We supply model makers and small-robot builders with motion components from our own lines. We lack a strong micro servo: a digital position servo with metal gears for control surfaces, steering and small joints.

1. Volume is 200,000 a year. It is a middle-priced product: cost counts on every piece, but stripped gears cost us more.
2. It fits the standard micro servo bay: a 23.6 × 12.4 mm cut-out, with two 1.8 mm screws 28 mm apart. Limits are 22 mm below the mounting face, 14 mm above it with the lever off, and 36 mm over the mounting points.
3. It belongs to the 12 g class: 14 g at most with lead, lever and screw.
4. Stall torque is 0.177 N m at 4.8 V and 0.196 N m at 6 V, or 19.6 N on a 10 mm arm. The output must bear that pull sideways too, and a third of it for long periods.
5. Unloaded speed is 750 degrees a second at 6 V.
6. Travel is at least 160 degrees, between end stops that survive full stall torque.
7. Play at the output is 1.5 degrees at most.
8. The output has the common micro spline, 20 teeth and 4.8 mm across, with an M2 screw. Include one lever. Pressing a lever on must not harm the position sensing.
9. It runs from a 4.8 to 6 V receiver supply and takes a pulse of 1,520 microseconds at centre. The lead is at least 200 mm long and ends in a three-way plug at 2.54 mm pitch for 0.64 mm square pins. A tug on the lead must not reach its joints.
10. A jammed linkage must not burn it out within a minute.
11. Customers must be able to open it with a small screwdriver and fit a new gear set.
12. Use is dry; no water sealing is needed.
13. Any cut gear teeth must suit our existing cutters, which start at module 0.3.

## Design

## What the torque and speed leave for the gearing

750°/s is 125 rpm. A flat-sided 10 × 8 × 11.8 mm brushed motor fits the body. With a 4.8 ohm winding it runs at 31,000 rpm on 6 V and gives 1.4 mN m per ampere. Speed then allows a ratio of at most 31,000 / 125 = 248.

I allow 67% efficiency for four greased meshes and limit the current to 1 A. Torque at 6 V then needs at least 0.196 / (0.0014 × 0.67) = 209. I choose 29/8 × 32/8 × 32/8 × 32/8 = 232.

- At 6 V: 1.4 mN m × 232 × 0.67 = 0.218 N m, against 0.196.
- At 4.8 V, lead, contacts and bridge leave 0.95 A: 1.33 mN m × 232 × 0.67 = 0.207 N m, against 0.177.
- Unloaded: 31,000 / 232 = 134 rpm, or 802°/s before friction.

## Fitting it into a 12 mm wide body

The case is 23.2 × 12 mm, which leaves 0.2 mm a side in the bay. Motor and potentiometer stand side by side under a deck, with the gears above it.

| Choice | Taken | Alternative | Why it loses |
|---|---|---|---|
| Motor | Upright | Lying lengthwise | Can and shaft take 15.1 of the 21.4 mm inside. The 6.3 left is too short for the 8.8 × 7.4 potentiometer, and a crown gear is needed |
| Stages | Four | Three | Each needs about 6.1:1, so 49 teeth on an 8-tooth pinion: 14.7 mm across at module 0.3 |
| Gear axes | Two, shared in turn | Four, in a row with the motor | Centres alone take 5.55 + 3 × 6.0 = 23.55 mm |
| Gear pin | Held at both ends | Held in the deck only | 43 N × 5.05 mm bends a 1.11 mm pin to about 1,600 MPa; held at both ends it sees at most 560 |
| Upper output bearing | Ball bearing | Plain nylon bore | At friction 0.2: 0.2 × 56 N × 2.5 mm = 28 N mm, 14% of stall torque |

The first wheel has 29 teeth, not 32. It runs beside the output's lower bush, whose edge is 4.7 mm from the gear pin's axis. The wheel's tip radius is 4.53 mm; a 32-tooth wheel's is 4.98.

## What a stall asks of the teeth

At stall the last mesh carries 0.196 N m / 4.8 mm = 41 N, or 43 N along the line of action, on a 2.2 mm face. Contact pressure is √(19.7 N/mm × 115 GPa / (π × 0.33 mm)), about 1,500 MPa. Both gears there are hardened.

One stage back, 12 N acts on 1.4 mm. A brass wheel would see about 790 MPa and dent, so the third wheel is steel. The second wheel has 3.4 N on 0.8 mm, about 550 MPa. Brass starts to yield at about 1.8 × 310 = 560 MPa, and low on the pinion's teeth the pressure is higher. The wheel is drawn in brass for cheap cutting, but it must change to steel, like the third, before release.

In the three compound gears, the pinion is a separate piece pressed into its wheel, because a hob cannot cut up to the face of a larger wheel. Tooth stubs on the pinion's spigot bite into the wheel's bore.

To save weight, each of these wheels has a groove turned in its upper face, down to a 0.4 mm web. The teeth keep their full width, on a rim 0.8 mm thick.

## One output shaft that also turns the sensor

The output gear runs in a 5 × 8 × 2 mm ball bearing in the top case. Below, a 1.31 mm sensor shaft is keyed and bonded into it and runs in a bronze bush in the deck. The shaft's lower flats turn the wiper directly, so gear play stays out of the reading.

The lever's arm pulls 5.9 mm above the middle of the ball bearing. At the worst angle, the bush then takes about 27 N. Bending at the output gear's underside is 27 × 4.75 = 128 N mm. On 1.31 mm that is about 580 MPa, which hardened bearing steel carries; it yields at about 1,700 MPa.

A push on the spline goes through the shaft's end to its 2.2 mm flange, then into the bush and the 0.8 mm floor under it. The potentiometer is not in that path.

A lug on the output gear meets two ledges in the top case, 90° either side of centre. They touch over about 0.9 mm² at a 4.5 mm radius: 44 N / 0.9 = 49 MPa on glass-filled nylon.

## Pieces and how they are made

| Piece | Material | Process and what it asks |
|---|---|---|
| Top case | PA6-GF30 | Injection moulded, parted under the ears; 0.5° draft |
| Middle case, bottom cover | PA6 | Injection moulded; the middle case's pin and bush seats cored in one mould half |
| Motor pinion, first and second wheels | Brass C360; the second wheel must change to steel | Turned and hobbed |
| Third wheel, first pinion | 42CrMo4, 30 HRC | Turned and hobbed from bar sold at that hardness |
| Second and third pinions | 42CrMo4, 50 HRC | Turned, hobbed, hardened |
| Output gear | Stainless steel 420 | Metal injection moulded, since teeth, lug and spline are one piece; tapped, hardened, journal ground |
| Sensor shaft, gear pin | 100Cr6 | Cold headed, hardened, ground |
| Bush | Phosphor bronze | Turned |
| Control board | FR4 | Etched, placed, reflowed |
| Horn | Acetal | Injection moulded |
| Label | PET | Die cut |

Motor, potentiometer, bearing, screws, plug and contacts are bought. The motor winding is a special order.

## Current, jams and the lead

The board lies flat in the bottom cover. It measures motor current and limits it to 1 A, then to 0.4 A after 2 s of stall: 0.4² × 4.8 = 0.8 W in the winding. The steady load needs 0.065 N m / (232 × 0.67 × 1.4 mN m/A) = 0.30 A plus the motor's no-load current, so it isn't shown to stay under that lower limit. The limit must be set again once the motor's maker gives that current. The bridge's gates are all driven, and the controller must leave dead time.

The three wires leave through a notch in the cover. A tongue on the middle case squeezes them from 0.9 to 0.7 mm there, ahead of the solder joints.

## Assembly from both sides of the deck

1. Press the motor pinion onto the motor's shaft, the other pinions into their wheels, the bearing into the top case, and the gear pin and bush into the deck.
2. Fit and glue motor and potentiometer from below, wiper centred.
3. Push the sensor shaft down into the wiper. Stack the first, second and third gears, then bond on the output gear with its lug at mid travel.
4. Grease, and slide the top case over the journal.
5. Solder the board, lay in the lead, fit the cover and drive four 1.2 × 21 mm screws from below. They cut 4.5 mm of thread in the top case.

For service, with the lever off, the same four screws free the top case, which lifts off with its bearing. The bond traps the second gear between the shaft's flange and the output gear, and the third wheel sits between those two gears. So the second, third and output gears lift out together with the shaft, and are replaced as one set.

## Check against the brief

- **Volume:** the processes suit 200,000 a year; line rates are to be tested. **Cost:** not costed; quotes for the pieces are needed.
- **Bay:** met, 23.2 × 12 mm with slotted holes at 28. Passing the lead over the bay's edge is to be tested.
- **Heights and length:** met; 19.3 mm below the mounting face, 12.0 above, 32.5 over the ears, against 22, 14 and 36.
- **Mass:** not shown yet; the sum has only 0.1 g to spare, and part of it is a guess. The pieces come to 12.7 g with lever and screw, 0.68 m of wire at 1.5 g/m to 1.0 g, and I allow 0.2 g for the board's parts, solder and grease: 13.9 g. A four-armed lever would add 0.14 g, solid wheels 0.34 g and 1.1 mm wires 0.29 g, and take it past 14.6 g. The board's parts must be listed and summed, and the servo is to be weighed.
- **Stall torque:** 0.207 and 0.218 N m calculated; to be tested, because the efficiency is assumed.
- **Side pull:** about 580 MPa in the shaft by calculation; the bearing's nylon seat is to be tested. **Steady third:** not shown yet; the lower current limit must be set again, then heating tested.
- **Speed:** 802°/s before friction, a 7% margin; to be tested.
- **Travel:** met, 180° between the stops; the usual pulses command 120° of it. **Stops:** 49 MPa, against about 100 for moist PA6-GF30; repeated impacts to be tested.
- **Play:** (0.025 + 0.04) / 4.8 mm is 0.78°, and earlier stages bring it to about 1.0° at nominal centres. Centres 0.03 mm too wide add 2 × 0.03 × tan 20° = 0.022 mm a mesh, which makes about 1.4° of the 1.5° allowed. To be tested.
- **Spline, screw and lever:** met; 20 teeth, 4.8 mm across, M2, one lever. **Pressing on:** the load path avoids the sensor; force to be tested.
- **Plug:** met; three ways at 2.54 mm for 0.64 mm pins. **Supply and pulse:** the board is specified for them, but its parts and tracks aren't in the model yet; to be laid out, then tested with its firmware. **Lead:** met, about 220 mm. **Tug:** to be tested.
- **Jam for a minute:** to be tested with the second wheel in steel, and its teeth inspected afterwards.
- **Gear change:** to be tested. Four screws open the case, but the customer must lower the interlocked set onto pin and bush in one go and find the wiper's slot.
- **Dry use:** met; the seams are plain and unsealed.
- **Cutters:** met, module 0.3 throughout.

design.py (build123d, millimetres) builds the pieces and their assembly, and ends with product, the parts list, where each made piece names the folder of its shop programs. Its other words: bodies: what moves as one, the first standing still; joins: how the copies of a body hold; joints: a tree, each at 0 in the pose drawn; flexible: thin and springy; stops: copies that meet at the end of a range; couples: gears, screws, belts and cables; cables: drawn only; order: each copy with the way it comes from, and how far; show: about six seconds of the product at work; beside: lies by the product; in_place: wound, tied or threaded where it sits; yearly: how many are made in a year; spec: the ratings, loads, sizes and flows of such a product; drives: what moves each axis; tools: tool points with their payload. Part 1 of 2:

FILE: design.py
"""Micro digital metal-gear servo, 12 g class: three moulded case parts, four spur stages, motor, potentiometer and control board."""

import math
from typing import NamedTuple

from build123d import *


# ---- Case, outside. Heights count from the underside ----
CASE_L, CASE_W, CASE_R = 23.2, 12.0, 1.2
LOWER_SEAM, UPPER_SEAM, ROOF_Z = 6.0, 17.7, 24.0
DRAFT = 0.5
EDGE_R, TURRET_R, ROOT_R, SEAM_V = 0.2, 0.3, 0.4, 0.1
EAR_SPAN, EAR_Z, EAR_T, EAR_R = 32.5, 19.3, 2.3, 1.4
EAR_PITCH, EAR_HOLE, EAR_SLOT = 28.0, 2.0, 1.0  # micro servo bay: 23.6 x 12.4, two screws at 28
TURRET_D, TURRET_Z, LOBE_D, NECK_R = 11.4, 27.5, 5.5, 0.6
STEP_D, STEP_Z, BOSS_D, SHAFT_HOLE = 9.4, 28.3, 2.8, 5.2
DIMPLE_AT, DIMPLE_D = (13.2, 3.7), 1.4
LABEL_X, LABEL_L, LABEL_W, LABEL_R, LABEL_T, LABEL_GAP = -7.5, 6.0, 10.0, 0.7, 0.1, 0.15
RECESS, RECESS_H = 2.7, 1.2
WIRE_D, WIRE_Z, NOTCH_W = 0.9, 4.35, 3.2
PINCH = 0.2  # how far the tongue squeezes the lead

# ---- Case, inside ----
WALL, DECK_T, RIB_T, INNER_R = 0.9, 1.4, 0.8, 0.25
LIP_H, LIP_T, RIM_GAP = 0.8, 0.8, (-5.0, 7.0)  # the rim leaves off along the first wheel and the clips
FIT, LEAD_IN, TOLERANCE = 0.05, 0.3, 0.1  # TOLERANCE: the scatter of a moulded size
SCREW_X, SCREW_Y, HEAD_D, HEAD_H = 10.3, 4.7, 2.3, 1.0
SCREW_D, SCREW_L = 1.2, 21.0
SCREW_PITCH, SCREW_THREAD_L, SCREW_HOLE, PILOT_D, PILOT_DEPTH, POST = 0.4, 6.0, 1.3, 1.0, 5.1, 2.6
WHEEL_ROOM, TURRET_BORE, LOBE_BORE, LEDGE_Z, RELIEF = 10.4, 10.1, 3.7, 24.1, 0.2
CRUSH_RIBS, CRUSH_W, CRUSH = 6, 1.0, 0.08  # the ribs that grip the bearing
DECK_Z = UPPER_SEAM - DECK_T
CORNERS = [(sx * SCREW_X, sy * SCREW_Y) for sx in (-1, 1) for sy in (-1, 1)]


# ---- Gear train: 29/8 x 32/8 x 32/8 x 32/8 = 232 : 1 ----
MODULE, PRESSURE = 0.3, 20


class Gear(NamedTuple):
    teeth: int
    shift: float
    tip_d: float
    backlash: float

    @property
    def root_d(self):
        return MODULE * (self.teeth - 2.5 + 2 * self.shift)


class Stage(NamedTuple):
    """The wheel that a pinion drives, its underside and its face width."""

    wheel: Gear
    z: float
    face: float

    @property
    def centres(self):
        return MODULE * (PINION.teeth + self.wheel.teeth) / 2

    @property
    def ratio(self):
        return self.wheel.teeth / PINION.teeth

    @property
    def top(self):
        return self.z + self.face


# The wheels alone are thinned for backlash. The loose ones have long tips: their contact ratio is 1.32, and 1.06 when plays and scatter open the centres by 0.1.
BACKLASH = 0.025
PINION = Gear(8, 0.5, 3.25, 0)
SMALL_WHEEL, WHEEL, OUTPUT_WHEEL = Gear(29, -0.5, 9.06, BACKLASH), Gear(32, -0.5, 9.96, BACKLASH), Gear(32, -0.5, 9.9, BACKLASH)
STAGE_1 = Stage(SMALL_WHEEL, 17.85, 0.8)
STAGE_2 = Stage(WHEEL, 18.85, 0.8)
STAGE_3 = Stage(WHEEL, 19.95, 1.4)
STAGE_4 = Stage(OUTPUT_WHEEL, 21.65, 2.2)
OUT_X = 5.4
PIN_X = OUT_X - STAGE_4.centres  # the seats of gear pin and bush are cored in one mould half, and hold their centres to 0.03 either way
MOTOR_X = PIN_X - STAGE_1.centres
GRIP_FIT, PLAY, GAP, BREAK, KNURL = 0.04, 0.04, 0.02, 0.1, 0.1  # interference in plastic; running clearance; the least gap
SEAT_D, SPIGOT_D, THRUST_D, TOOTH_CHAMFER, END_PLAY, GREASE = 2.4, 2.45, PINION.root_d - GAP, 0.2, 0.15, 0.02
STEEL_SPIGOT_D = 2.43  # a lighter fit in the steel wheel, which yields less than brass and would close the pinion's bore
WHEEL_WEB, WHEEL_RIM, WHEEL_HUB_D = 0.4, 0.8, 4.0  # what the groove in a wheel's upper face leaves: web, rim under the teeth, hub
PIN_BORE, PIN_WIRE, PIN_Z, PIN_L, PIN_BOSS_D, PIN_POINT, KNURL_L = 1.15, 1.2, 15.0, 12.3, 2.8, 0.2, 2.0
PIN_D = PIN_BORE - PLAY  # the hardened pinions' bores stay as drilled, too fine to be ground
BEARING_D, BEARING_BORE, BEARING_H, BEARING_GAP_D, BEARING_Z = 8.0, 5.0, 2.0, 6.2, 25.4  # MR85, open

# ---- Sensor shaft and its bush: the output's lower bearing and thrust seat, and the second gear's axle ----
BUSH_D, BUSH_Z, BUSH_L, BUSH_BOSS_D = 2.6, 15.5, 2.8, 4.8
SENSOR_BORE, SENSOR_TOP, FLANGE_D, FLANGE_T = 1.35, 24.75, 2.2, 0.4
SENSOR_FLATS, SENSOR_FLAT_L, TANG_D, TANG_L = 1.0, 2.5, 1.25, 1.7  # flats at the foot for the wiper, and on the tang for the output gear
SENSOR_D = SENSOR_BORE - PLAY
FLANGE_Z = BUSH_Z + BUSH_L + GREASE


class Cluster(NamedTuple):
    """A compound gear: the stage of its wheel, its bore, the heights of its two ends and its pinion's spigot."""

    stage: Stage
    bore: float
    z0: float
    z1: float
    spigot: float = SPIGOT_D


GEAR_1 = Cluster(STAGE_1, PIN_BORE, UPPER_SEAM + GREASE, STAGE_2.top + BREAK)
GEAR_2 = Cluster(STAGE_2, SENSOR_BORE, FLANGE_Z + FLANGE_T + GREASE, STAGE_4.z - BREAK + GREASE)
GEAR_3 = Cluster(STAGE_3, PIN_BORE, GEAR_1.z1 + GREASE, BEARING_Z - END_PLAY + 2 * GREASE, STEEL_SPIGOT_D)
MOTOR_PINION_Z, MOTOR_PINION_L = 17.75, 1.8

# ---- Output ----
SPLINE_TEETH, SPLINE_D, SPLINE_ROOT, SPLINE_LAND = 20, 4.8, 4.2, 0.12  # micro servo horn spline: 20 teeth, 4.8 across
SPLINE_Z, SPLINE_TOP, SPLINE_CHAMFER = 28.15, 31.3, 0.4
HORN_THREAD, HORN_PITCH, HORN_THREAD_L, HORN_DRILL_L, HORN_SINK = 2.0, 0.4, 4.2, 5.2, 2.5
JOURNAL_D, COLLAR_D, HUB_D, RIM_D, CORED = BEARING_BORE - 0.008, 5.8, 2.8, 6.9, 1.4  # journal g6, so that the top case lifts off with its bearing
COLLAR_Z = BEARING_Z - END_PLAY
STOP_W, STOP_TOP, TRAVEL = 1.6, 25.15, 90

# ---- Motor, potentiometer and board ----
MOTOR_D, MOTOR_FLATS, MOTOR_L, MOTOR_CAP = 10.0, 8.0, 11.8, 0.9  # 1012 flat can
MOTOR_BOSS_D, MOTOR_BOSS_H, MOTOR_TAIL_H, MOTOR_SHAFT_D, MOTOR_SHAFT_L = 4.0, 0.6, 1.1, 1.0, 3.3
MOTOR_PITCH, MOTOR_THREAD, MOTOR_THREAD_L, MOTOR_R, TAB_W, TAB_T = 7.2, 1.4, 1.0, 0.4, 1.2, 0.2
POT_D, POT_W, POT_H, POT_BUSH_D, POT_BUSH_H, POT_ROTOR_D, POT_ROTOR_H = 8.8, 7.4, 3.4, 3.2, 0.7, 3.0, 2.1
POT_Z = BUSH_Z - RIB_T - POT_BUSH_H - FIT
SENSOR_Z = POT_Z - POT_H + 0.5  # the underside of the wiper's rotor
CLIP_Y, CLIP_W, CLIP_T, CLIP_BARB, CLIP_H, CLIP_ROOT, CLIP_WINDOW = 3.95, 1.8, 0.5, 0.35, 0.8, 0.7, 1.0
LEG_X, LEG_PITCH, LEG_W, LEG_T = 2.0, 2.5, 0.6, 0.25
BOARD_L, BOARD_W, BOARD_T, BOARD_Z, BOARD_CORNER = 20.8, 9.5, 0.8, 3.0, 2.35
BOARD_HOLE, LEG_HOLE, TAB_SLOT, PAD_X, PAD_PITCH, PAD_HOLE, LEAD_OUT = 4.4, 0.8, (1.5, 0.6), 8.95, 1.3, 0.6, 0.4

# ---- Plug and tie ----
PLUG_L, PLUG_W, PLUG_T, PLUG_PITCH = 13.5, 7.8, 2.6, 2.54  # JR servo plug: three sockets for 0.64 square pins at 2.54
PLUG_KEY, PIN_ENTRY, WINDOW_X, WINDOW_L, LANCE_L, LANCE_W = 0.5, 1.0, 8.4, 1.9, 2.3, 1.3
SHOULDER_L, SHOULDER, ENTRY_CHAMFER, RIB_SUNK = 4.8, 0.15, 0.2, 0.2
PLUG_NOSE, CAVITY, LANCE_BARB, CONTACT, CONTACT_X, CRIMP_L, SOCKET = 0.8, 1.8, 0.3, 1.6, 2.0, 3.0, 0.64
PLUG_AT = Pos(26.9, -18.3, 4.0) * Rot(Z=8) * Rot(Y=-12) * Rot(X=35)
TIE_W, TIE_T, TIE_SPAN, TIE_H, TIE_R, TIE_WIRE, TIE_END = 2.0, 0.1, 5.5, 3.1, 1.4, 0.35, 3.6
TIE_AT = Pos(16.7, -22.5, 0) * Rot(Z=-5)

# ---- One-armed horn, supplied loose with its screw ----
HORN_REACH, HORN_ARM_W, HORN_ARM_T = 10.9, 4.0, 1.4
HORN_HUB_D, HORN_H, HORN_SOCKET, HORN_WELL_D, HORN_WELL = 7.0, 4.3, 2.6, 3.8, 0.6
HORN_HOLE, ARM_HOLES = 1.0, (5, 7, 9)
HORN_SCREW_L, HORN_HEAD_D, HORN_HEAD_H = 4.0, 3.5, 1.3
HORN_AT, HORN_SCREW_AT = Pos(11.5, 19.5, 0) * Rot(Z=58), Pos(4.5, 16.5, HORN_HEAD_H) * Rot(X=180)

UP = (Align.CENTER, Align.CENTER, Align.MIN)
DOWN = (Align.CENTER, Align.CENTER, Align.MAX)


def polar(radius, angle):
    return radius * math.cos(angle), radius * math.sin(angle)


def teeth(gear, z=0.0):
    """The outline of an involute spur gear at height z, one tooth on +X, the bottom clearance rounded."""
    pressure, pitch = math.radians(PRESSURE), 2 * math.pi / gear.teeth
    base, root, tip = MODULE * gear.teeth / 2 * math.cos(pressure), gear.root_d / 2, gear.tip_d / 2
    thickness = MODULE * (math.pi / 2 + 2 * gear.shift * math.tan(pressure)) - gear.backlash

    def half(radius):
        roll = math.acos(min(base / radius, 1))
        return thickness / (MODULE * gear.teeth) + math.tan(pressure) - pressure - math.tan(roll) + roll

    start, foot = max(base, root), root + MODULE / 4
    radii = [start + (tip - start) * share for share in (0, 0.15, 0.4, 0.7, 1)]
    with BuildSketch(Plane.XY.offset(z)) as outline:
        with BuildLine():
            for mid in (k * pitch for k in range(gear.teeth)):
                for side in (-1, 1):
                    Spline([polar(r, mid + side * half(r)) for r in radii])
                    if foot < start:
                        Line(polar(foot, mid + side * half(start)), polar(start, mid + side * half(start)))
                ThreePointArc(polar(tip, mid - half(tip)), polar(tip, mid), polar(tip, mid + half(tip)))
                ThreePointArc(polar(foot, mid + half(start)), polar(root, mid + pitch / 2), polar(foot, mid + pitch - half(start)))
        make_face()
    return outline.sketch


def spline_points(grow=0.0):
    """The corners of the horn spline's serration, one tooth on +X."""
    pitch, land = 2 * math.pi / SPLINE_TEETH, SPLINE_LAND / SPLINE_D
    tooth = [(SPLINE_D, -land), (SPLINE_D, land), (SPLINE_ROOT, pitch / 2 - land), (SPLINE_ROOT, pitch / 2 + land)]
    return [polar((d + grow) / 2, k * pitch + angle) for k in range(SPLINE_TEETH) for d, angle in tooth]


def turned(points):
    """The half section of a round piece about Z, from (diameter, z) corners."""
    with BuildSketch(Plane.XZ) as section:
        Polygon(*[(d / 2, z) for d, z in points], align=None)
    return section.sketch


def case_outline(z, inset=0.0):
    with BuildSketch(Plane.XY.offset(z)) as outline:
        RectangleRounded(CASE_L - 2 * inset, CASE_W - 2 * inset, CASE_R - inset)
    return outline.sketch


def chamber(z, inset=0.0, post=POST):
    """The room inside the walls, less the four screw posts."""
    with BuildSketch() as room:
        Rectangle(CASE_L - 2 * (WALL + inset), CASE_W - 2 * (WALL + inset))
        with GridLocations(CASE_L, CASE_W, 2, 2):
            RectangleRounded(2 * (post + inset), 2 * (post + inset), POST / 2 + inset, mode=Mode.SUBTRACT)
        if inset < INNER_R:
            reach = room.sketch.bounding_box().max
            fillet(room.vertices().filter_by(lambda v: max(abs(v.X) - reach.X, abs(v.Y) - reach.Y) > -1e-3), INNER_R + BREAK - inset)
    return Pos(Z=z) * room.sketch


def motor_outline(z, x=0.0, gap=0.0):
    with BuildSketch(Plane.XY.offset(z)) as can:
        with Locations((x, 0)):
            Circle(MOTOR_D / 2 + gap)
            Rectangle(MOTOR_FLATS + 2 * gap, 2 * MOTOR_D, mode=Mode.INTERSECT)
    return can.sketch


def at_height(edges, z):
    return edges.filter_by(lambda e: abs(e.bounding_box().min.Z - z) < 1e-3 and e.bounding_box().size.Z < 1e-3)


def lean(height):
    return height * math.tan(math.radians(DRAFT))


def drafted(outline, height, radius=0.0):
    """A prism that narrows away from its outline by the mould's draft, its far edges rounded; a negative height goes down."""
    base = outline.bounding_box().center()
    with BuildPart() as prism:
        extrude(outline, abs(height), dir=(0, 0, math.copysign(1, height)))
        draft(prism.faces().filter_by(Plane.XY, reverse=True), Plane(base, z_dir=(0, 0, height)), DRAFT)
        if radius:
            fillet(at_height(prism.edges(), base.Z + height), radius)
    return prism.part


def socket(d, depth, mouth=LEAD_IN / 2):
    """A flat-bottomed seat that goes up from z = 0, with a lead-in at its mouth."""
    with BuildPart() as seat:
        revolve(turned([(0, 0), (d + 2 * mouth, 0), (d, 2 * mouth), (d, depth), (0, depth)]), Axis.Z)
    return seat.part


def sensor_end(d, z, grow=0.0):
    """The section of an end of the sensor shaft: round, with two flats."""
    with BuildSketch(Plane.XY.offset(z)) as section:
        Circle((d + grow) / 2)
        Rectangle(SENSOR_FLATS + grow, 2 * d, mode=Mode.INTERSECT)
    return section.sketch


def make_bottom_cover():
    with BuildPart() as cover:
        add(drafted(case_outline(LOWER_SEAM), -LOWER_SEAM))
        with BuildSketch() as recesses:  # for the screw heads
            with GridLocations(CASE_L, CASE_W, 2, 2):
                RectangleRounded(2 * RECESS, 2 * RECESS, POST / 2)
        extrude(recesses.sketch, RECESS_H, mode=Mode.SUBTRACT)
        fillet(at_height(cover.edges(), 0), EDGE_R)
        add(drafted(chamber(LOWER_SEAM), RECESS_H + WALL - LOWER_SEAM, INNER_R), mode=Mode.SUBTRACT)
        add(drafted(chamber(LOWER_SEAM, FIT, RECESS + WALL), WALL - LOWER_SEAM, INNER_R), mode=Mode.SUBTRACT)
        extrude(motor_outline(LOWER_SEAM, MOTOR_X, FIT), DECK_Z - MOTOR_L - LOWER_SEAM - LEAD_IN, mode=Mode.SUBTRACT)
        with BuildSketch(Plane.XY.offset(WALL), mode=Mode.PRIVATE) as ring:  # under the motor's tail, so that the motor can't drop out of mesh
            with Locations((MOTOR_X, 0)):
                Circle(MOTOR_BOSS_D / 2 - RELIEF)
                Circle(MOTOR_BOSS_D / 2 - RELIEF - RIB_T, mode=Mode.SUBTRACT)
        add(drafted(ring.sketch, DECK_Z - MOTOR_L - MOTOR_TAIL_H - TOLERANCE - WALL))
        with Locations((CASE_L / 2, 0, WIRE_Z - WIRE_D / 2)):  # notch for the lead
            Box(4 * WALL, NOTCH_W, LOWER_SEAM, align=UP, mode=Mode.SUBTRACT)
        with Locations(*[(x, y, RECESS_H) for x, y in CORNERS]):
            add(socket(SCREW_HOLE + FIT, LOWER_SEAM, BREAK), mode=Mode.SUBTRACT)
    return cover.part


def make_middle_case():
    height, depth = UPPER_SEAM - LOWER_SEAM, DECK_Z - LOWER_SEAM
    inner_x, inner_y = CASE_L / 2 - WALL, CASE_W / 2 - WALL
    partition_x = MOTOR_X + MOTOR_FLATS / 2 + FIT + lean(depth) + RIB_T / 2
    with BuildPart() as case:
        add(drafted(case_outline(LOWER_SEAM), height))
        chamfer(at_height(case.edges(), LOWER_SEAM) + at_height(case.edges(), UPPER_SEAM), SEAM_V)
        # Motor pocket and sensor bay, with a partition between them and two ribs on the end wall
        add(drafted(motor_outline(LOWER_SEAM, MOTOR_X, FIT + lean(depth)), depth, INNER_R), mode=Mode.SUBTRACT)
        with BuildSketch(mode=Mode.PRIVATE) as bay:
            add(chamber(0))
            with Locations((partition_x + RIB_T / 2, 0)):
                Rectangle(CASE_L, CASE_W, align=(Align.MIN, Align.CENTER), mode=Mode.INTERSECT)
            fillet(bay.vertices().group_by(Axis.X)[0], 2 * INNER_R)
        add(drafted(Pos(Z=LOWER_SEAM) * bay.sketch, depth, INNER_R), mode=Mode.SUBTRACT)
        for y in (-NOTCH_W / 2, NOTCH_W / 2):
            with BuildSketch(Plane.XY.offset(DECK_Z), mode=Mode.PRIVATE) as rib:
                with Locations((inner_x - LIP_T - lean(depth), y)):
                    Rectangle(LIP_T + WALL / 2, RIB_T + 2 * lean(depth), align=(Align.MIN, Align.CENTER))
            add(drafted(rib.sketch, -depth))
        # Lips that locate the bottom cover, and the tongue that pinches the lead
        with BuildSketch(Plane.XY.offset(LOWER_SEAM)) as lips:
            with Locations((partition_x, 0)):
                Rectangle(RIB_T, 2 * (inner_y - FIT))
            with Locations((inner_x - LIP_T, 0)), GridLocations(1, NOTCH_W, 1, 2):
                Rectangle(LIP_T - FIT, RIB_T, align=(Align.MIN, Align.CENTER))
        extrude(lips.sketch, -LIP_H)
        chamfer(at_height(case.edges(), LOWER_SEAM - LIP_H), LEAD_IN / 2)
        with Locations((inner_x, 0, LOWER_SEAM + SEAM_V)):
            Box(WALL, NOTCH_W - 2 * FIT, LOWER_SEAM + SEAM_V - WIRE_Z - WIRE_D / 2 + PINCH, align=(Align.MIN, Align.CENTER, Align.MAX))
        # Rims that locate the top case
        with BuildPart() as rims:
            extrude(chamber(UPPER_SEAM, FIT), LIP_H)
            chamfer(at_height(rims.edges(), UPPER_SEAM + LIP_H), LEAD_IN / 2, LEAD_IN)
            extrude(chamber(UPPER_SEAM, FIT + LIP_T), LIP_H, mode=Mode.SUBTRACT)
            with Locations((sum(RIM_GAP) / 2, 0, UPPER_SEAM)):
                Box(RIM_GAP[1] - RIM_GAP[0], CASE_W, LIP_H, align=UP, mode=Mode.SUBTRACT)
        # Boss and blind seat of the gear pin
        with Locations((PIN_X, 0, DECK_Z)):
            Cylinder(PIN_BOSS_D / 2, DECK_Z - PIN_Z + RIB_T, align=DOWN)
        with Locations(Plane((PIN_X, 0, UPPER_SEAM), z_dir=(0, 0, -1))):
            add(socket(PIN_D, UPPER_SEAM - PIN_Z), mode=Mode.SUBTRACT)
        # Boss and seat of the bush, with a floor that takes the thrust; under it the potentiometer's pilot
        with Locations((OUT_X, 0, DECK_Z)):
            Cone(BUSH_BOSS_D / 2, BUSH_BOSS_D / 2 + lean(DECK_Z - POT_Z), DECK_Z - POT_Z, align=DOWN)
        with Locations(Plane((OUT_X, 0, UPPER_SEAM), z_dir=(0, 0, -1))):
            add(socket(BUSH_D - FIT, UPPER_SEAM - BUSH_Z, BREAK), mode=Mode.SUBTRACT)
        with Locations((OUT_X, 0, POT_Z)):
            add(socket(POT_BUSH_D + FIT, POT_BUSH_H + FIT), mode=Mode.SUBTRACT)
            Cylinder(SENSOR_BORE / 2 + BREAK, BUSH_Z - POT_Z, align=UP, mode=Mode.SUBTRACT)
        # Pilot of the motor, and the windows for the potentiometer's clips
        with Locations((MOTOR_X, 0, DECK_Z)):
            add(socket(MOTOR_BOSS_D + FIT, DECK_T), mode=Mode.SUBTRACT)
        with Locations((OUT_X, 0, UPPER_SEAM)), GridLocations(1, 2 * CLIP_Y + CLIP_WINDOW, 1, 2):
            Box(CLIP_W + 2 * FIT, CLIP_WINDOW, DECK_T + INNER_R, align=DOWN, mode=Mode.SUBTRACT)
        with Locations(*[(x, y, LOWER_SEAM + height / 2) for x, y in CORNERS]):  # screw holes, cored from both ends
            Cone(SCREW_HOLE / 2, SCREW_HOLE / 2 + lean(height / 2), height / 2, align=UP, mode=Mode.SUBTRACT)
            Cone(SCREW_HOLE / 2 + lean(height / 2), SCREW_HOLE / 2, height / 2, align=DOWN, mode=Mode.SUBTRACT)
    return case.part


def make_top_case():
    ear_top, ceiling, seat_top = EAR_Z + EAR_T, ROOF_Z - WALL - LABEL_T, BEARING_Z + BEARING_H
    with BuildPart() as case:
        add(drafted(case_outline(EAR_Z), ROOF_Z - EAR_Z, EDGE_R))
        add(drafted(case_outline(EAR_Z), UPPER_SEAM - EAR_Z))
        # Mounting ears, blended into the end walls, with slotted holes
        with BuildSketch(Plane.XY.offset(EAR_Z), mode=Mode.PRIVATE) as ears:
            RectangleRounded(EAR_SPAN, CASE_W, EAR_R)
            with GridLocations(EAR_PITCH, 1, 2, 1):
                Circle(EAR_HOLE / 2, mode=Mode.SUBTRACT)
            with GridLocations(EAR_SPAN, 1, 2, 1):
                Rectangle(EAR_SPAN - EAR_PITCH, EAR_SLOT, mode=Mode.SUBTRACT)
            fillet(ears.vertices().filter_by(lambda v: abs(abs(v.Y) - EAR_SLOT / 2) < 1e-3), TURRET_R)
        add(drafted(ears.sketch, EAR_T, EDGE_R))
        with BuildPart() as blends:
            with Locations((0, 0, ear_top)):
                Box(EAR_SPAN, 2 * CASE_W, ROOT_R, align=DOWN)
            extrude(case_outline(ear_top, FIT), 2 * ROOT_R)
            fillet(at_height(blends.edges(), ear_top).filter_by(lambda e: abs(e.center().X) < CASE_L / 2 and abs(e.center().Y) < CASE_W / 2), ROOT_R)
            with Locations((0, 0, ear_top)):
                Box(CASE_L + 3 * ROOT_R, CASE_W - 2 * TURRET_R, EAR_T, mode=Mode.INTERSECT)
        with Locations((*DIMPLE_AT, ear_top)):
            Cylinder(DIMPLE_D / 2, BREAK, align=DOWN, mode=Mode.SUBTRACT)
        # Turret over the output and lobe over the last pinion; the step holds the bearing, the boss the gear pin
        with BuildPart() as turret:
            for x, d in ((OUT_X, TURRET_D), (PIN_X, LOBE_D)):
                with Locations((x, 0, ROOF_Z)):
                    Cone(d / 2, d / 2 - lean(TURRET_Z - ROOF_Z), TURRET_Z - ROOF_Z, align=UP)
            fillet(turret.edges().filter_by(lambda e: e.bounding_box().size.Z > 1 and abs(e.center().Y) > 1), NECK_R)
            fillet(at_height(turret.edges(), TURRET_Z), TURRET_R)
            with Locations((0, 0, ROOF_Z)):
                Box(2 * CASE_L, 2 * CASE_W, ROOT_R, align=DOWN)
            fillet(at_height(turret.edges(), ROOF_Z).filter_by(GeomType.LINE, reverse=True), ROOT_R)
            with BuildSketch(Plane.YZ):  # the blend at its foot runs out at the roof's edges
                with Locations((0, ROOF_Z)):
                    Trapezoid(CASE_W - 2 * (EDGE_R + FIT), STEP_Z - ROOF_Z, 90 - DRAFT, align=(Align.CENTER, Align.MIN))
            extrude(amount=CASE_L / 2 - EDGE_R - FIT, both=True, mode=Mode.INTERSECT)
        for x, d in ((OUT_X, STEP_D), (PIN_X, BOSS_D)):
            with BuildPart() as step:
                with Locations((x, 0, TURRET_Z)):
                    Cylinder(d / 2 + EDGE_R + FIT, EDGE_R, align=DOWN)
                    Cone(d / 2, d / 2 - lean(STEP_Z - TURRET_Z), STEP_Z - TURRET_Z, align=UP)
                fillet([at_height(step.edges(), z).sort_by(SortBy.RADIUS)[0] for z in (TURRET_Z, STEP_Z)], EDGE_R)
        with BuildSketch(Plane.XY.offset(ROOF_Z)):  # recess for the label
            with Locations((LABEL_X, 0)):
                RectangleRounded(LABEL_L + 2 * LABEL_GAP, LABEL_W + 2 * LABEL_GAP, LABEL_R + LABEL_GAP)
        extrude(amount=-LABEL_T, mode=Mode.SUBTRACT)
        # Gear chamber, scalloped beside the loose wheels, and the track of the stop lug, which ends at two ledges
        add(drafted(chamber(UPPER_SEAM), ceiling - UPPER_SEAM, INNER_R), mode=Mode.SUBTRACT)
        with Locations((OUT_X, 0, UPPER_SEAM), (PIN_X, 0, UPPER_SEAM)):
            Cone(WHEEL_ROOM / 2, WHEEL_ROOM / 2 - lean(STAGE_4.z - UPPER_SEAM), STAGE_4.z - UPPER_SEAM, align=UP, mode=Mode.SUBTRACT)
        with Locations((OUT_X, 0, ceiling - INNER_R)):
            Cylinder(TURRET_BORE / 2, LEDGE_Z - ceiling + INNER_R, align=UP, mode=Mode.SUBTRACT)
        with BuildSketch(Plane.XY.offset(ceiling)):
            SlotCenterPoint(((PIN_X + OUT_X) / 2, 0), (PIN_X, 0), LOBE_BORE)
        extrude(amount=BEARING_Z - ceiling, mode=Mode.SUBTRACT)
        with BuildSketch(Plane.XY.offset(LEDGE_Z)):
            with Locations((OUT_X, 0)):
                Circle(TURRET_BORE / 2)
            with Locations((OUT_X - STOP_W / 2, 0)):
                Rectangle(CASE_W, CASE_W, align=(Align.MIN, Align.CENTER), mode=Mode.INTERSECT)
        extrude(amount=BEARING_Z - LEDGE_Z, mode=Mode.SUBTRACT)
        # Bearing seat with crush ribs, relieved over the inner ring; seat of the gear pin; pilot holes of the screws
        with Locations((OUT_X, 0, LEDGE_Z)):
            Cylinder((BEARING_D - CRUSH + LEAD_IN) / 2, BEARING_Z - LEDGE_Z, align=UP, mode=Mode.SUBTRACT)
        with Locations((OUT_X, 0, BEARING_Z)):
            add(socket(BEARING_D - CRUSH, BEARING_H), mode=Mode.SUBTRACT)
        with BuildSketch(Plane.XY.offset(BEARING_Z)):
            with Locations((OUT_X, 0)):
                Circle((BEARING_D + FIT) / 2)
                with PolarLocations(BEARING_D / 2, CRUSH_RIBS):
                    Rectangle(CRUSH_W, CRUSH_W, mode=Mode.SUBTRACT)
        extrude(amount=BEARING_H, mode=Mode.SUBTRACT)
        with Locations((OUT_X, 0, seat_top)):
            Cylinder(BEARING_GAP_D / 2 + RELIEF, RELIEF, align=UP, mode=Mode.SUBTRACT)
            Cylinder(SHAFT_HOLE / 2, STEP_Z - seat_top, align=UP, mode=Mode.SUBTRACT)
        with Locations((PIN_X, 0, BEARING_Z)):
            add(socket(PIN_D, PIN_Z + PIN_L + RELIEF - BEARING_Z), mode=Mode.SUBTRACT)
        with Locations(*[(x, y, UPPER_SEAM) for x, y in CORNERS]):
            add(socket(PILOT_D, PILOT_DEPTH), mode=Mode.SUBTRACT)
    return case.part


def make_label():
    with BuildPart() as label:
        with BuildSketch():
            RectangleRounded(LABEL_L, LABEL_W, LABEL_R)
        extrude(amount=LABEL_T)
    return label.part


def make_wheel(cluster):
    with BuildPart() as wheel:
        extrude(teeth(cluster.stage.wheel), cluster.stage.face)
        rim_d, face = cluster.stage.wheel.root_d - 2 * WHEEL_RIM, cluster.stage.face
        revolve(turned([(WHEEL_HUB_D, WHEEL_WEB), (rim_d, WHEEL_WEB), (rim_d, face), (WHEEL_HUB_D, face)]), Axis.Z, mode=Mode.SUBTRACT)
        with Locations((0, 0, cluster.stage.face)):
            CounterSinkHole(SEAT_D / 2, SEAT_D / 2 + BREAK, counter_sink_angle=90)
    return wheel.part


def pinion_contour(cluster):
    """(diameter, z) along a pinion's blank: thrust collar, spigot and shoulder."""
    collar, shoulder = cluster.stage.z - cluster.z0, cluster.stage.top - cluster.z0
    return [(THRUST_D, 0), (THRUST_D, collar), (cluster.spigot - BREAK, collar), (cluster.spigot, collar + BREAK), (cluster.spigot, shoulder), (PINION.tip_d, shoulder)]


def tooth_chamfer(tip_d, z, size):
    """The half section of what a chamfer takes off the upper ends of teeth."""
    return turned([(tip_d - 2 * size, z), (tip_d + 2 * size, z), (tip_d + 2 * size, z - 2 * size)])


def make_pinion(cluster):
    """The teeth run on as stubs along the spigot, and bite into the wheel's seat."""
    length = cluster.z1 - cluster.z0
    with BuildPart() as pinion:
        extrude(teeth(PINION), length)
        revolve(turned([*pinion_contour(cluster), (2 * SEAT_D, cluster.stage.top - cluster.z0), (2 * SEAT_D, 0)]), Axis.Z, mode=Mode.SUBTRACT)
        revolve(tooth_chamfer(PINION.tip_d, length, TOOTH_CHAMFER), Axis.Z, mode=Mode.SUBTRACT)
        with Locations(-Plane.XY):
            CounterSinkHole(cluster.bore / 2, (cluster.bore + BREAK) / 2, counter_sink_angle=90)
    return pinion.part


def make_first_wheel():
    return make_wheel(GEAR_1)


def make_second_wheel():
    return make_wheel(GEAR_2)


def make_third_wheel():
    return make_wheel(GEAR_3)


def make_first_pinion():
    return make_pinion(GEAR_1)


def make_second_pinion():
    return make_pinion(GEAR_2)


def make_third_pinion():
    return make_pinion(GEAR_3)


def make_motor_pinion():
    with BuildPart() as pinion:
        extrude(teeth(PINION), MOTOR_PINION_L)
        revolve(tooth_chamfer(PINION.tip_d, MOTOR_PINION_L, TOOTH_CHAMFER), Axis.Z, mode=Mode.SUBTRACT)
        Hole(MOTOR_SHAFT_D / 2)
    return pinion.part


def make_output_blank(stock=0.0):
    """Wheel, stop lug, collar, journal and spline in one, cored out from below; stock is what the journal keeps for grinding."""
    collar, shoulder, length, journal = COLLAR_Z - STAGE_4.z, SPLINE_Z - STAGE_4.z, SPLINE_TOP - STAGE_4.z, JOURNAL_D + 2 * stock
    floor = SENSOR_TOP - STAGE_4.z
    with BuildPart() as gear:
        extrude(teeth(STAGE_4.wheel), STAGE_4.face)
        revolve(turned([(HUB_D, 0), (RIM_D, 0), (RIM_D - LEAD_IN, CORED), (HUB_D + LEAD_IN, CORED)]), Axis.Z, mode=Mode.SUBTRACT)
        revolve(turned([(0, STAGE_4.face), (COLLAR_D, STAGE_4.face), (COLLAR_D, collar), (journal, collar), (journal, shoulder - LEAD_IN),
                        (SPLINE_D, shoulder), (0, shoulder)]), Axis.Z)
        with BuildSketch(Plane.XY.offset(shoulder)):
            Polygon(*spline_points(), align=None)
        extrude(amount=length - shoulder)
        revolve(tooth_chamfer(SPLINE_D, length, SPLINE_CHAMFER), Axis.Z, mode=Mode.SUBTRACT)
        with BuildSketch(Plane.XY.offset(STAGE_4.face)):  # stop lug, whose flanks meet the ledges flat
            Circle(STAGE_4.wheel.tip_d / 2)
            Rectangle(STAGE_4.wheel.tip_d, STOP_W, align=(Align.MIN, Align.CENTER), mode=Mode.INTERSECT)
        extrude(amount=STOP_TOP - STAGE_4.top)
        # Socket for the sensor shaft: its flats clock and drive the tang, and the shaft's end bears on its floor
        add(socket(SENSOR_D + FIT, floor - TANG_L), mode=Mode.SUBTRACT)
        extrude(sensor_end(TANG_D, floor, FIT), -TANG_L, mode=Mode.SUBTRACT)
    return gear.part


def make_output_gear():
    with BuildPart() as gear:
        add(make_output_blank())
        with Locations((0, 0, SPLINE_TOP - STAGE_4.z)):
            CounterSinkHole(HORN_THREAD / 2, HORN_SINK / 2, HORN_THREAD_L, 90)
            Hole((HORN_THREAD - HORN_PITCH) / 2, HORN_DRILL_L)
    return gear.part


def sensor_contour():
    """(diameter, z) along the sensor shaft: point, journal, thrust flange, the second gear's axle, tang and point."""
    flange, length = FLANGE_Z - SENSOR_Z, SENSOR_TOP - SENSOR_Z
    return [(SENSOR_D - 2 * LEAD_IN, 0), (SENSOR_D, LEAD_IN), (SENSOR_D, flange), (FLANGE_D, flange), (FLANGE_D, flange + FLANGE_T), (SENSOR_D, flange + FLANGE_T),
            (SENSOR_D, length - TANG_L - BREAK), (TANG_D, length - TANG_L), (TANG_D, length - LEAD_IN), (TANG_D - 2 * LEAD_IN, length)]


def make_sensor_shaft():
    length = SENSOR_TOP - SENSOR_Z
    with BuildPart() as shaft:
        revolve(turned([(0, 0), *sensor_contour(), (0, length)]), Axis.Z)
        for z, flat_l in ((0, SENSOR_FLAT_L), (length - TANG_L, TANG_L)):
            with Locations((0, 0, z)), GridLocations(SENSOR_FLATS + SENSOR_D, 1, 2, 1):
                Box(SENSOR_D, 2 * SENSOR_D, flat_l, align=UP, mode=Mode.SUBTRACT)
    return shaft.part


def make_bush():
    with BuildPart() as bush:
        Cylinder(BUSH_D / 2, BUSH_L, align=UP)
        chamfer(at_height(bush.edges(), 0), BREAK)
        chamfer(at_height(bush.edges(), BUSH_L), BREAK)
        with Locations((0, 0, BUSH_L)):
            CounterSinkHole(SENSOR_BORE / 2, SENSOR_BORE / 2 + BREAK, counter_sink_angle=90)
    return bush.part


def make_gear_pin():
    """Its top end has a straight knurl that bites into the deck; it is drawn over the knurl."""
    with BuildPart() as pin:
        Cylinder(PIN_D / 2, PIN_L, align=UP)
        with Locations((0, 0, PIN_L)):
            Cylinder(PIN_WIRE / 2, KNURL_L, align=DOWN)
        chamfer(at_height(pin.edges(), 0) + at_height(pin.edges(), PIN_L), PIN_POINT)
    return pin.part


def make_ring(bore, outside):
    with BuildPart() as ring:
        Cylinder(outside / 2, BEARING_H, align=UP)
        Hole(bore / 2)
        chamfer(ring.edges().filter_by(GeomType.CIRCLE), BREAK)
    return ring.part


def make_bearing_inner():
    return make_ring(BEARING_BORE, BEARING_GAP_D)


def make_bearing_outer():
    return make_ring(BEARING_GAP_D + FIT, BEARING_D)


def make_motor():
    """The can with its brush cap and two tabs; the front face is at z = 0."""
    with BuildPart() as motor:
        extrude(motor_outline(0), -MOTOR_L)
        fillet(at_height(motor.edges(), 0), MOTOR_R)
        extrude(motor_outline(MOTOR_CAP - MOTOR_L), -MOTOR_CAP, mode=Mode.SUBTRACT)
        extrude(motor_outline(MOTOR_CAP - MOTOR_L, gap=-BREAK), -MOTOR_CAP)
        Cylinder(MOTOR_BOSS_D / 2, MOTOR_BOSS_H, align=UP)
        with Locations((0, 0, -MOTOR_L)):
            Cylinder(MOTOR_BOSS_D / 2, MOTOR_TAIL_H, align=DOWN)
            with GridLocations(1, MOTOR_PITCH, 1, 2):
                Box(TAB_W, TAB_T, DECK_Z - MOTOR_L - BOARD_Z + LEAD_OUT, align=DOWN)
        with GridLocations(1, MOTOR_PITCH, 1, 2):
            Hole(MOTOR_THREAD / 2, MOTOR_THREAD_L)
        Hole(MOTOR_SHAFT_D / 2 + GAP, MOTOR_L)
    return motor.part


def make_motor_rotor():
    with BuildPart() as rotor:
        with Locations((0, 0, MOTOR_SHAFT_L)):
            Cylinder(MOTOR_SHAFT_D / 2, MOTOR_SHAFT_L + MOTOR_L - FIT, align=DOWN)
        chamfer(rotor.edges().sort_by(Axis.Z)[-1], BREAK)
        with Locations((0, 0, MOTOR_PINION_Z - DECK_Z)):
            Cylinder((MOTOR_SHAFT_D + KNURL) / 2, MOTOR_PINION_L, align=UP)  # over the knurl
    return rotor.part


def make_potentiometer():
    """Body with its pilot, two clips and three long legs; the face that meets the deck's boss is at z = 0. Its bore is clear of the shaft."""
    leg_x, catch, tip = LEG_X - OUT_X, UPPER_SEAM - POT_Z + TOLERANCE, UPPER_SEAM - POT_Z + CLIP_H
    with BuildPart() as pot:
        with BuildSketch():
            Circle(POT_D / 2)
            Rectangle(POT_D / 2, 2 * (LEG_PITCH + LEG_W), align=(Align.MAX, Align.CENTER))
            Rectangle(POT_D, POT_W, mode=Mode.INTERSECT)
        extrude(amount=-POT_H)
        Cylinder(POT_BUSH_D / 2, POT_BUSH_H, align=UP)
        with BuildSketch(Plane.YZ):
            Polygon((POT_W / 2, -POT_H), (CLIP_Y + CLIP_T, -POT_H), (CLIP_Y + CLIP_T, tip), (CLIP_Y + BREAK, tip), (CLIP_Y - CLIP_BARB, catch + BREAK),
                    (CLIP_Y - CLIP_BARB, catch), (CLIP_Y, catch), (CLIP_Y, CLIP_ROOT - POT_H), (POT_W / 2, CLIP_ROOT - POT_H), align=None)
            mirror(about=Plane.YZ)
        extrude(amount=CLIP_W / 2, both=True)
        with Locations((leg_x, 0, -POT_H)), GridLocations(1, LEG_PITCH, 1, 3):
            Box(LEG_T, LEG_W, POT_Z - POT_H - BOARD_Z + LEAD_OUT, align=DOWN)
        Hole(SENSOR_BORE / 2 + BREAK)
        with Locations((0, 0, SENSOR_Z - POT_Z - FIT)):
            Cylinder(POT_ROTOR_D / 2 + FIT, POT_ROTOR_H + END_PLAY + 2 * FIT, align=UP, mode=Mode.SUBTRACT)
    return pot.part


def make_potentiometer_rotor():
    """The wiper's hub. Its slot is narrower than the shaft's flats and grips them; it has a lead-in."""
    with BuildPart() as rotor:
        with BuildSketch():
            Circle(POT_ROTOR_D / 2)
            Rectangle(SENSOR_FLATS - GRIP_FIT, SENSOR_D + BREAK, mode=Mode.SUBTRACT)
        extrude(amount=POT_ROTOR_H)
        chamfer(at_height(rotor.edges(), POT_ROTOR_H).filter_by(GeomType.LINE), LEAD_IN)
    return rotor.part


def board_corners():
    """The corners are cut off to clear the screw posts."""
    x, y = BOARD_L / 2, BOARD_W / 2
    half = [(-x, y - BOARD_CORNER), (BOARD_CORNER - x, y), (x - BOARD_CORNER, y), (x, y - BOARD_CORNER)]
    return [(u, -v) for u, v in half] + half[::-1]


def make_control_board():
    with BuildPart() as board:
        with BuildSketch():
            Polygon(*board_corners(), align=None)
            with Locations((MOTOR_X, 0)):
                Circle(BOARD_HOLE / 2, mode=Mode.SUBTRACT)
                with GridLocations(1, MOTOR_PITCH, 1, 2):
                    SlotOverall(*TAB_SLOT, mode=Mode.SUBTRACT)
            with Locations((LEG_X, 0)), GridLocations(1, LEG_PITCH, 1, 3):
                Circle(LEG_HOLE / 2, mode=Mode.SUBTRACT)
            with Locations((PAD_X, 0)), GridLocations(1, PAD_PITCH, 1, 3):
                Circle(PAD_HOLE / 2, mode=Mode.SUBTRACT)
        extrude(amount=BOARD_T)
    return board.part


def make_screw(d, length, head_d, head_h):
    """A pan head screw with a cross recess."""
    with BuildPart() as screw:
        Cylinder(head_d / 2, head_h, align=UP)
        fillet(screw.edges().sort_by(Axis.Z)[-1], head_h * 0.6)
        Cylinder(d / 2, length, align=DOWN)
        chamfer(screw.edges().sort_by(Axis.Z)[0], d / 5)
        for plane in (Plane.XZ, Plane.YZ):
            with BuildSketch(plane):
                with Locations((0, head_h)):
                    Trapezoid(head_d * 0.65, head_h * 0.8, 60, rotation=180, align=(Align.CENTER, Align.MIN))
            extrude(amount=d / 8, both=True, mode=Mode.SUBTRACT)
    return screw.part


def make_case_screw():
    return make_screw(SCREW_D, SCREW_L, HEAD_D, HEAD_H)


def make_horn_screw():
    return make_screw(HORN_THREAD, HORN_SCREW_L, HORN_HEAD_D, HORN_HEAD_H)


def make_horn():
    with BuildPart() as horn:
        with BuildSketch(Plane.XY.offset(HORN_H)) as arm:
            with Locations(((HORN_REACH - HORN_ARM_W / 2) / 2, 0)):
                SlotOverall(HORN_REACH + HORN_ARM_W / 2, HORN_ARM_W)
            Circle(HORN_HUB_D / 2)
        extrude(arm.sketch, -HORN_ARM_T)
        with Locations((0, 0, HORN_H - HORN_ARM_T)):
            Cone(HORN_HUB_D / 2 - 2 * lean(HORN_H), HORN_HUB_D / 2, HORN_H - HORN_ARM_T, align=DOWN)
        with BuildSketch():
            Polygon(*spline_points(-GRIP_FIT), align=None)  # tight, so that the horn pushes on and stays
        extrude(amount=HORN_SOCKET, mode=Mode.SUBTRACT)
        Cone(SPLINE_D / 2 + BREAK, SPLINE_ROOT / 2 - BREAK, 2 * LEAD_IN, align=UP, mode=Mode.SUBTRACT)
        with Locations((0, 0, HORN_H)):
            CounterBoreHole(HORN_THREAD / 2 + BREAK, HORN_WELL_D / 2, HORN_WELL)
        with Locations(*[(r, 0) for r in ARM_HOLES]):
            Hole(HORN_HOLE / 2)
    return horn.part


def make_plug_housing():
    """Three cavities open at the back (x = 0), each with a pin entry, a window and a lance that latches its contact; two bevels ahead of the shoulder key the plug."""
    forward = (Align.MIN, Align.CENTER, Align.CENTER)
    with BuildPart() as plug:
        Box(PLUG_L, PLUG_W - 2 * SHOULDER, PLUG_T, align=forward)
        chamfer(plug.edges().filter_by(Axis.X).group_by(Axis.Z)[0], PLUG_KEY)
        fillet(plug.edges().filter_by(Axis.X).group_by(Axis.Z)[-1], EDGE_R)
        Box(SHOULDER_L, PLUG_W, PLUG_T, align=forward)
        with GridLocations(1, PLUG_PITCH, 1, 3):
            Box(PLUG_L - PLUG_NOSE, CAVITY, CAVITY, align=forward, mode=Mode.SUBTRACT)
            Box(PLUG_L, PIN_ENTRY, PIN_ENTRY, align=forward, mode=Mode.SUBTRACT)
        chamfer([edge for entry in plug.faces().sort_by(Axis.X)[-1].inner_wires() for edge in entry.edges()], ENTRY_CHAMFER)
        with BuildSketch(Plane.XY.offset(PLUG_T / 2)):  # the ribs between the windows lie sunk
            with Locations((WINDOW_X + WINDOW_L, 0)), GridLocations(1, PLUG_PITCH, 1, 2):
                Rectangle(WINDOW_L + LANCE_L, PLUG_PITCH - CAVITY, align=(Align.MAX, Align.CENTER))
        extrude(amount=-RIB_SUNK, mode=Mode.SUBTRACT)
        with BuildSketch(Plane.XY.offset(CAVITY / 2)):
            with Locations((WINDOW_X + WINDOW_L, 0)), GridLocations(1, PLUG_PITCH, 1, 3):
                Rectangle(WINDOW_L + LANCE_L, CAVITY, align=(Align.MAX, Align.CENTER))
            with Locations((WINDOW_X, 0)), GridLocations(1, PLUG_PITCH, 1, 3):
                Rectangle(LANCE_L, LANCE_W, align=(Align.MAX, Align.CENTER), mode=Mode.SUBTRACT)
        extrude(amount=PLUG_T, mode=Mode.SUBTRACT)
        with BuildSketch(Plane.XZ) as barb:
            Polygon((WINDOW_X - LANCE_L / 2, CAVITY / 2), (WINDOW_X, CAVITY / 2 - LANCE_BARB), (WINDOW_X, CAVITY / 2), align=None)
        for y in (-PLUG_PITCH, 0, PLUG_PITCH):
            extrude(Pos(Y=y) * barb.sketch, LANCE_W / 2, both=True)
    return plug.part


def make_plug_contact():
    """A crimp barrel behind a square socket."""
    lying = (Align.MIN, Align.CENTER, Align.MIN)
    with BuildPart() as contact:
        with Locations((CONTACT_X, 0, -CAVITY / 2)):
            Box(CRIMP_L + BREAK, CONTACT, CONTACT, align=lying)
            Box(WINDOW_X - CONTACT_X, CONTACT, CAVITY / 2, align=lying)
        with Locations((WINDOW_X, 0, -CAVITY / 2)):
            Box(PLUG_L - PLUG_NOSE - WINDOW_X, CONTACT - 2 * BREAK, CAVITY, align=lying)
        with Locations((WINDOW_X, 0, -SOCKET / 2)):
            Box(PLUG_L, SOCKET, SOCKET, align=lying, mode=Mode.SUBTRACT)
        with Locations(Plane.YZ.offset(CONTACT_X)):
            Cylinder(WIRE_D / 2 + GAP, CRIMP_L, align=UP, mode=Mode.SUBTRACT)
    return contact.part


def make_twist_tie():
    """Two turns of foil round the hank, the second lapping the first, and the loose end, each with the ridge of its wire."""
    middle = TIE_H / 2 + 2 * TIE_T
    with BuildPart() as tie:
        for x, foil in ((-TIE_W / 2, TIE_T), (TIE_W / 2 - 2 * TIE_T, 1.5 * TIE_T)):
            for width, thickness in ((TIE_W, foil), (TIE_WIRE, 2 * TIE_T)):
                with BuildSketch(Plane.YZ.offset(x)):
                    with Locations((0, middle)):
                        RectangleRounded(TIE_SPAN + 2 * thickness, TIE_H + 2 * thickness, TIE_R + thickness)
                        RectangleRounded(TIE_SPAN, TIE_H, TIE_R, mode=Mode.SUBTRACT)
                extrude(amount=width / 2, both=True)
        for width, thickness in ((0.8 * TIE_W, TIE_T), (TIE_WIRE, 2.5 * TIE_T)):
            with BuildSketch(Plane.XZ.offset(TIE_SPAN / 2)):
                with Locations((1.4 * TIE_W, middle)):
                    Rectangle(TIE_END, width, rotation=30)
            extrude(amount=thickness)
    return tie.part


# The orange wire from the case wall, through the hank, to the tie's last pass: x, y, z, heading, and how far the ribbon leans from upright.
HANK_Z, LOOP_Z = 2.6, 2.3

LEAD = [
    (12.0, -WIRE_D, WIRE_Z, 0, 90), (17.5, -0.9, 3.4, 3, 65), (24.0, -0.8, HANK_Z, -10, 30), (29.4, -7.5, LOOP_Z, -88, 0),
    (27.0, -14.5, 2.0, -128, -35), (23.1, -18.7, 2.2, -140, -17), (18.0, -20.85, HANK_Z, 179, 3), (14.8, -20.6, HANK_Z, 173, 0),
    (4.0, -18.7, LOOP_Z, 180, -15), (-4.4, -19.6, LOOP_Z, 206, -10), (-8.5, -24.9, LOOP_Z, 270, 0), (-3.5, -30.0, LOOP_Z, 5, 0),
    (6.1, -26.5, LOOP_Z, 20, 0), (14.5, -24.2, HANK_Z, -2, 0), (22.0, -24.8, HANK_Z, -6, 0), (30.0, -27.4, LOOP_Z, -30, 0),
    (36.3, -29.8, LOOP_Z, 4, 0), (41.2, -25.5, LOOP_Z, 88, 0), (36.9, -21.1, 2.2, 180, -19), (28.5, -23.8, LOOP_Z, 184, -15),
    (19.0, -23.4, HANK_Z, 176, 0), (13.8, -23.0, HANK_Z, 183, 0), (5.5, -25.2, LOOP_Z, 199, 0), (-3.2, -28.7, LOOP_Z, 180, 0),
    (-7.3, -24.9, LOOP_Z, 92, 0), (-3.4, -20.7, LOOP_Z, 5, 10), (6.0, -21.0, 2.2, -2, 20), (14.8, -21.75, HANK_Z, -5, 0),
    (18.4, -22.3, 2.8, 3, 0),
]


def wire(side, finish):
    """One wire of the lead, from the board, where its bare end turns down through a hole, to its contact in the plug; side is 1 for orange, 0 for red and -1 for brown."""
    points, ways = [Vector(PAD_X, -side * PAD_PITCH, WIRE_Z)], [Vector(1, 0, 0)]
    for x, y, z, heading, turn in LEAD:
        frame = Pos(x, y, z) * Rot(Z=heading) * Rot(X=turn)
        points.append((frame * Pos(0, 0, (side - 1) * WIRE_D)).position)
        ways.append(frame.x_axis.direction)
    for x in (0, CONTACT_X + CRIMP_L):
        points.append((PLUG_AT * Pos(x, side * PLUG_PITCH, 0)).position)
        ways.append(PLUG_AT.x_axis.direction)
    return {"d": WIRE_D, "finish": finish, "through": [["case", list(p), list(w)] for p, w in zip(points, ways)]}


GAP_FIRST = Rot(Z=180 / PINION.teeth)  # a gap of the pinion faces the tooth of its wheel

if __name__ == "__main__":
    case_screw, plug_contact = make_case_screw(), make_plug_contact()
    assembly = Compound(children=[
        Location() * make_middle_case(),  # Middle case-1
        Location() * make_top_case(),  # Top case-1
        Location() * make_bottom_cover(),  # Bottom cover-1
        *[Location((x, y, RECESS_H), (180, 0, 0)) * case_screw for x, y in CORNERS],  # Case screw
        Location((LABEL_X, 0, ROOF_Z - LABEL_T)) * make_label(),  # Label-1
        Location((MOTOR_X, 0, DECK_Z)) * make_motor(),  # Motor-1
        Location((MOTOR_X, 0, DECK_Z)) * make_motor_rotor(),  # Motor rotor-1
        Location((MOTOR_X, 0, MOTOR_PINION_Z)) * make_motor_pinion(),  # Motor pinion-1
        Location((PIN_X, 0, PIN_Z + PIN_L), (180, 0, 0)) * make_gear_pin(),  # Gear pin-1
        Location((PIN_X, 0, STAGE_1.z)) * make_first_wheel(),  # First wheel-1
        Location((PIN_X, 0, GEAR_1.z0)) * GAP_FIRST * make_first_pinion(),  # First pinion-1
        Location((OUT_X, 0, STAGE_2.z)) * make_second_wheel(),  # Second wheel-1
        Location((OUT_X, 0, GEAR_2.z0)) * GAP_FIRST * make_second_pinion(),  # Second pinion-1
        Location((PIN_X, 0, STAGE_3.z)) * make_third_wheel(),  # Third wheel-1
        Location((PIN_X, 0, GEAR_3.z0)) * GAP_FIRST * make_third_pinion(),  # Third pinion-1
        Location((OUT_X, 0, STAGE_4.z)) * make_output_gear(),  # Output gear-1
        Location((OUT_X, 0, SENSOR_Z)) * make_sensor_shaft(),  # Sensor shaft-1
        Location((OUT_X, 0, BUSH_Z)) * make_bush(),  # Bush-1
        Location((OUT_X, 0, BEARING_Z)) * make_bearing_inner(),  # Bearing inner-1
        Location((OUT_X, 0, BEARING_Z)) * make_bearing_outer(),  # Bearing outer-1
        Location((OUT_X, 0, POT_Z)) * make_potentiometer(),  # Potentiometer-1
        Location((OUT_X, 0, SENSOR_Z)) * make_potentiometer_rotor(),  # Potentiometer rotor-1
        Location((0, 0, BOARD_Z)) * make_control_board(),  # Control board-1
        PLUG_AT * make_plug_housing(),  # Plug housing-1
        *[PLUG_AT * Pos(0, side * PLUG_PITCH, 0) * plug_contact for side in (-1, 0, 1)],  # Plug contact
        TIE_AT * make_twist_tie(),  # Twist tie-1
        HORN_AT * make_horn(),  # Horn-1
        HORN_SCREW_AT * make_horn_screw(),  # Horn screw-1
    ])

MOTOR = "brushed DC motor 1012, 10 x 8 x 11.8, rare-earth magnets, 4.8 ohm winding, 6 V 1.25 A, 31000 rpm, 1.75 mN m stall, knurled shaft"
POT = "servo potentiometer 5 kohm, carbon track, 220 deg"
BEARING = "ball bearing MR85, open, greased, 5 x 8 x 2"
ABOVE, BELOW = [0, 0, 1], [0, 0, -1]
RATED_ARM = 10


def hinge(name, x, z, **more):
    return {"name": name, "type": "hinge", "on": "case", "moves": name, "at": [x, 0, z], "axis": ABOVE, **more}


def cluster_steps(name):
    return {"group": f"{name} gear", "steps": [{"put": [f"{name} wheel-1"]}, {"put": [f"{name} pinion-1"], "from": ABOVE, "travel": 4}]}


product = {
    "name": "Micro digital metal-gear servo",
    "yearly": 200000,
    "pieces": {
        "Top case": {"folder": "top_case", "material": "PA6-GF30", "finish": "#29292c plastic"},
        "Middle case": {"folder": "middle_case", "material": "PA6", "finish": "#29292c plastic"},
        "Bottom cover": {"folder": "bottom_cover", "material": "PA6", "finish": "#29292c plastic"},
        "Label": {"folder": "label", "material": "PET", "finish": "#151517 plastic"},
        "Motor pinion": {"folder": "motor_pinion", "material": "brass C360", "finish": "brass"},
        "First wheel": {"folder": "first_wheel", "material": "brass C360", "finish": "brass"},
        "Second wheel": {"folder": "second_wheel", "material": "brass C360", "finish": "brass"},
        "Third wheel": {"folder": "third_wheel", "material": "alloy steel 42CrMo4", "finish": "steel"},
        "First pinion": {"folder": "first_pinion", "material": "alloy steel 42CrMo4", "finish": "steel"},
        "Second pinion": {"folder": "second_pinion", "material": "alloy steel 42CrMo4", "finish": "steel"},
        "Third pinion": {"folder": "third_pinion", "material": "alloy steel 42CrMo4", "finish": "steel"},
        "Output gear": {"folder": "output_gear", "material": "stainless steel 420", "finish": "nickel"},
        "Sensor shaft": {"folder": "sensor_shaft", "material": "bearing steel 100Cr6", "finish": "steel"},
        "Gear pin": {"folder": "gear_pin", "material": "bearing steel 100Cr6", "finish": "steel"},
        "Bush": {"folder": "bush", "material": "phosphor bronze", "finish": "bronze"},
        "Control board": {"folder": "control_board", "material": "FR4", "finish": "green"},
        "Horn": {"folder": "horn", "material": "acetal (POM)", "finish": "white plastic"},
        "Case screw": {"bought": "pan head tapping screw 1.2 x 21, cross recess", "material": "steel", "finish": "nickel", "grams": 0.18,
                       "threads": [{"male": True, "d": SCREW_D, "pitch": -SCREW_PITCH, "from": [0, 0, -SCREW_L], "to": [0, 0, SCREW_THREAD_L - SCREW_L]}]},
        "Horn screw": {"bought": "pan head screw M2 x 4, cross recess, with locking patch", "material": "steel", "finish": "nickel", "grams": 0.15,
                       "threads": [{"male": True, "d": HORN_THREAD, "pitch": HORN_PITCH, "from": [0, 0, 0], "to": [0, 0, -HORN_SCREW_L]}]},
        "Motor": {"bought": MOTOR, "material": "steel", "finish": "zinc steel", "grams": 3.2},
        "Motor rotor": {"bought": MOTOR, "material": "steel", "finish": "steel", "grams": 0.1},
        "Potentiometer": {"bought": POT, "material": "PBT-GF30", "finish": "#3f9b4a plastic", "grams": 0.33},
        "Potentiometer rotor": {"bought": POT, "material": "acetal (POM)", "finish": "black plastic", "grams": 0.03},
        "Bearing inner": {"bought": BEARING, "material": "steel", "finish": "steel", "grams": 0.1},
        "Bearing outer": {"bought": BEARING, "material": "steel", "finish": "steel", "grams": 0.15},
        "Plug housing": {"bought": "JR servo plug housing, 3 way, 2.54 mm", "material": "PA6", "finish": "#222225 plastic", "grams": 0.17},
        "Plug contact": {"bought": "crimp socket contact 2.54 mm, 28 AWG, 3 A", "material": "phosphor bronze", "finish": "nickel", "grams": 0.06},
        "Twist tie": {"bought": "foil twist tie, 2 mm", "material": "PET", "finish": "gold", "grams": 0.05, "flexible": True},
    },
    "bodies": {
        "case": ["Middle case-1"],
        # The bearing's inner ring is a sliding fit that the journal takes along by friction
        "output": ["Output gear-1", "Sensor shaft-1", "Bearing inner-1", "Potentiometer rotor-1"],
        "third gear": ["Third wheel-1", "Third pinion-1"],
        "second gear": ["Second wheel-1", "Second pinion-1"],
        "first gear": ["First wheel-1", "First pinion-1"],
        "rotor": ["Motor rotor-1", "Motor pinion-1"],
    },
    "joins": [
        ["Motor pinion-1", "Motor rotor-1", "press"],
        *[[f"{name} pinion-1", f"{name} wheel-1", "press"] for name in ("First", "Second", "Third")],
        ["Sensor shaft-1", "Output gear-1", "glue"],  # retaining compound fills the socket's play, and cures with bush and bearing in line
        ["Sensor shaft-1", "Potentiometer rotor-1", "press"],
        ["Bush-1", "Middle case-1", "press"],
        ["Bearing outer-1", "Top case-1", "press"],
        ["Bearing outer-1", "Top case-1", "glue"],  # a drop between the crush ribs, since nylon relaxes
        ["Gear pin-1", "Middle case-1", "press"],
        ["Motor-1", "Middle case-1", "glue"],
        ["Potentiometer-1", "Middle case-1", "glue"],  # a drop on the boss, so that the body can't turn in the play of its clips
        ["Potentiometer-1", "Middle case-1", "snap"],
        ["Control board-1", "Motor-1", "solder"],
        ["Control board-1", "Potentiometer-1", "solder"],
        ["Label-1", "Top case-1", "glue"],
        *[[f"Plug contact-{k}", "Plug housing-1", "snap"] for k in (1, 2, 3)],
    ],
    "joints": [
        hinge("output", OUT_X, BEARING_Z, range=[-TRAVEL, TRAVEL]),  # from stop to stop; the usual pulses command 60 deg each way
        hinge("third gear", PIN_X, STAGE_3.z),
        hinge("second gear", OUT_X, STAGE_2.z),  # it runs loose on the sensor shaft, which turns in the bush
        hinge("first gear", PIN_X, STAGE_1.z),
        hinge("rotor", MOTOR_X, DECK_Z),
    ],
    "stops": [{"joint": "output", "at": end, "between": ["Output gear-1", "Top case-1"]} for end in (-TRAVEL, TRAVEL)],
    "couples": [
        {"follows": "third gear", "drive": "output", "ratio": -STAGE_4.ratio, "between": ["Third pinion-1", "Output gear-1"]},
        {"follows": "second gear", "drive": "third gear", "ratio": -STAGE_3.ratio, "between": ["Second pinion-1", "Third wheel-1"]},
        {"follows": "first gear", "drive": "second gear", "ratio": -STAGE_2.ratio, "between": ["First pinion-1", "Second wheel-1"]},
        {"follows": "rotor", "drive": "first gear", "ratio": -STAGE_1.ratio, "between": ["Motor pinion-1", "First wheel-1"]},
    ],
    # The motor stalls at 0.95 A and 1.33 mN m on 4.8 V, and at the 1 A limit and 1.4 mN m on 6 V; x 232 x 0.67 for the greased train gives 0.21 and 0.22 N m.
    "drives": [{"joint": "output", "by": ["Motor-1", "Motor rotor-1"], "rated": 0.177, "peak": 0.196, "speed": 750, "brake": False}],
    "tools": [{"on": "Output gear-1", "at": [OUT_X + RATED_ARM, 0, SPLINE_TOP], "payload_kg": 2.0}],
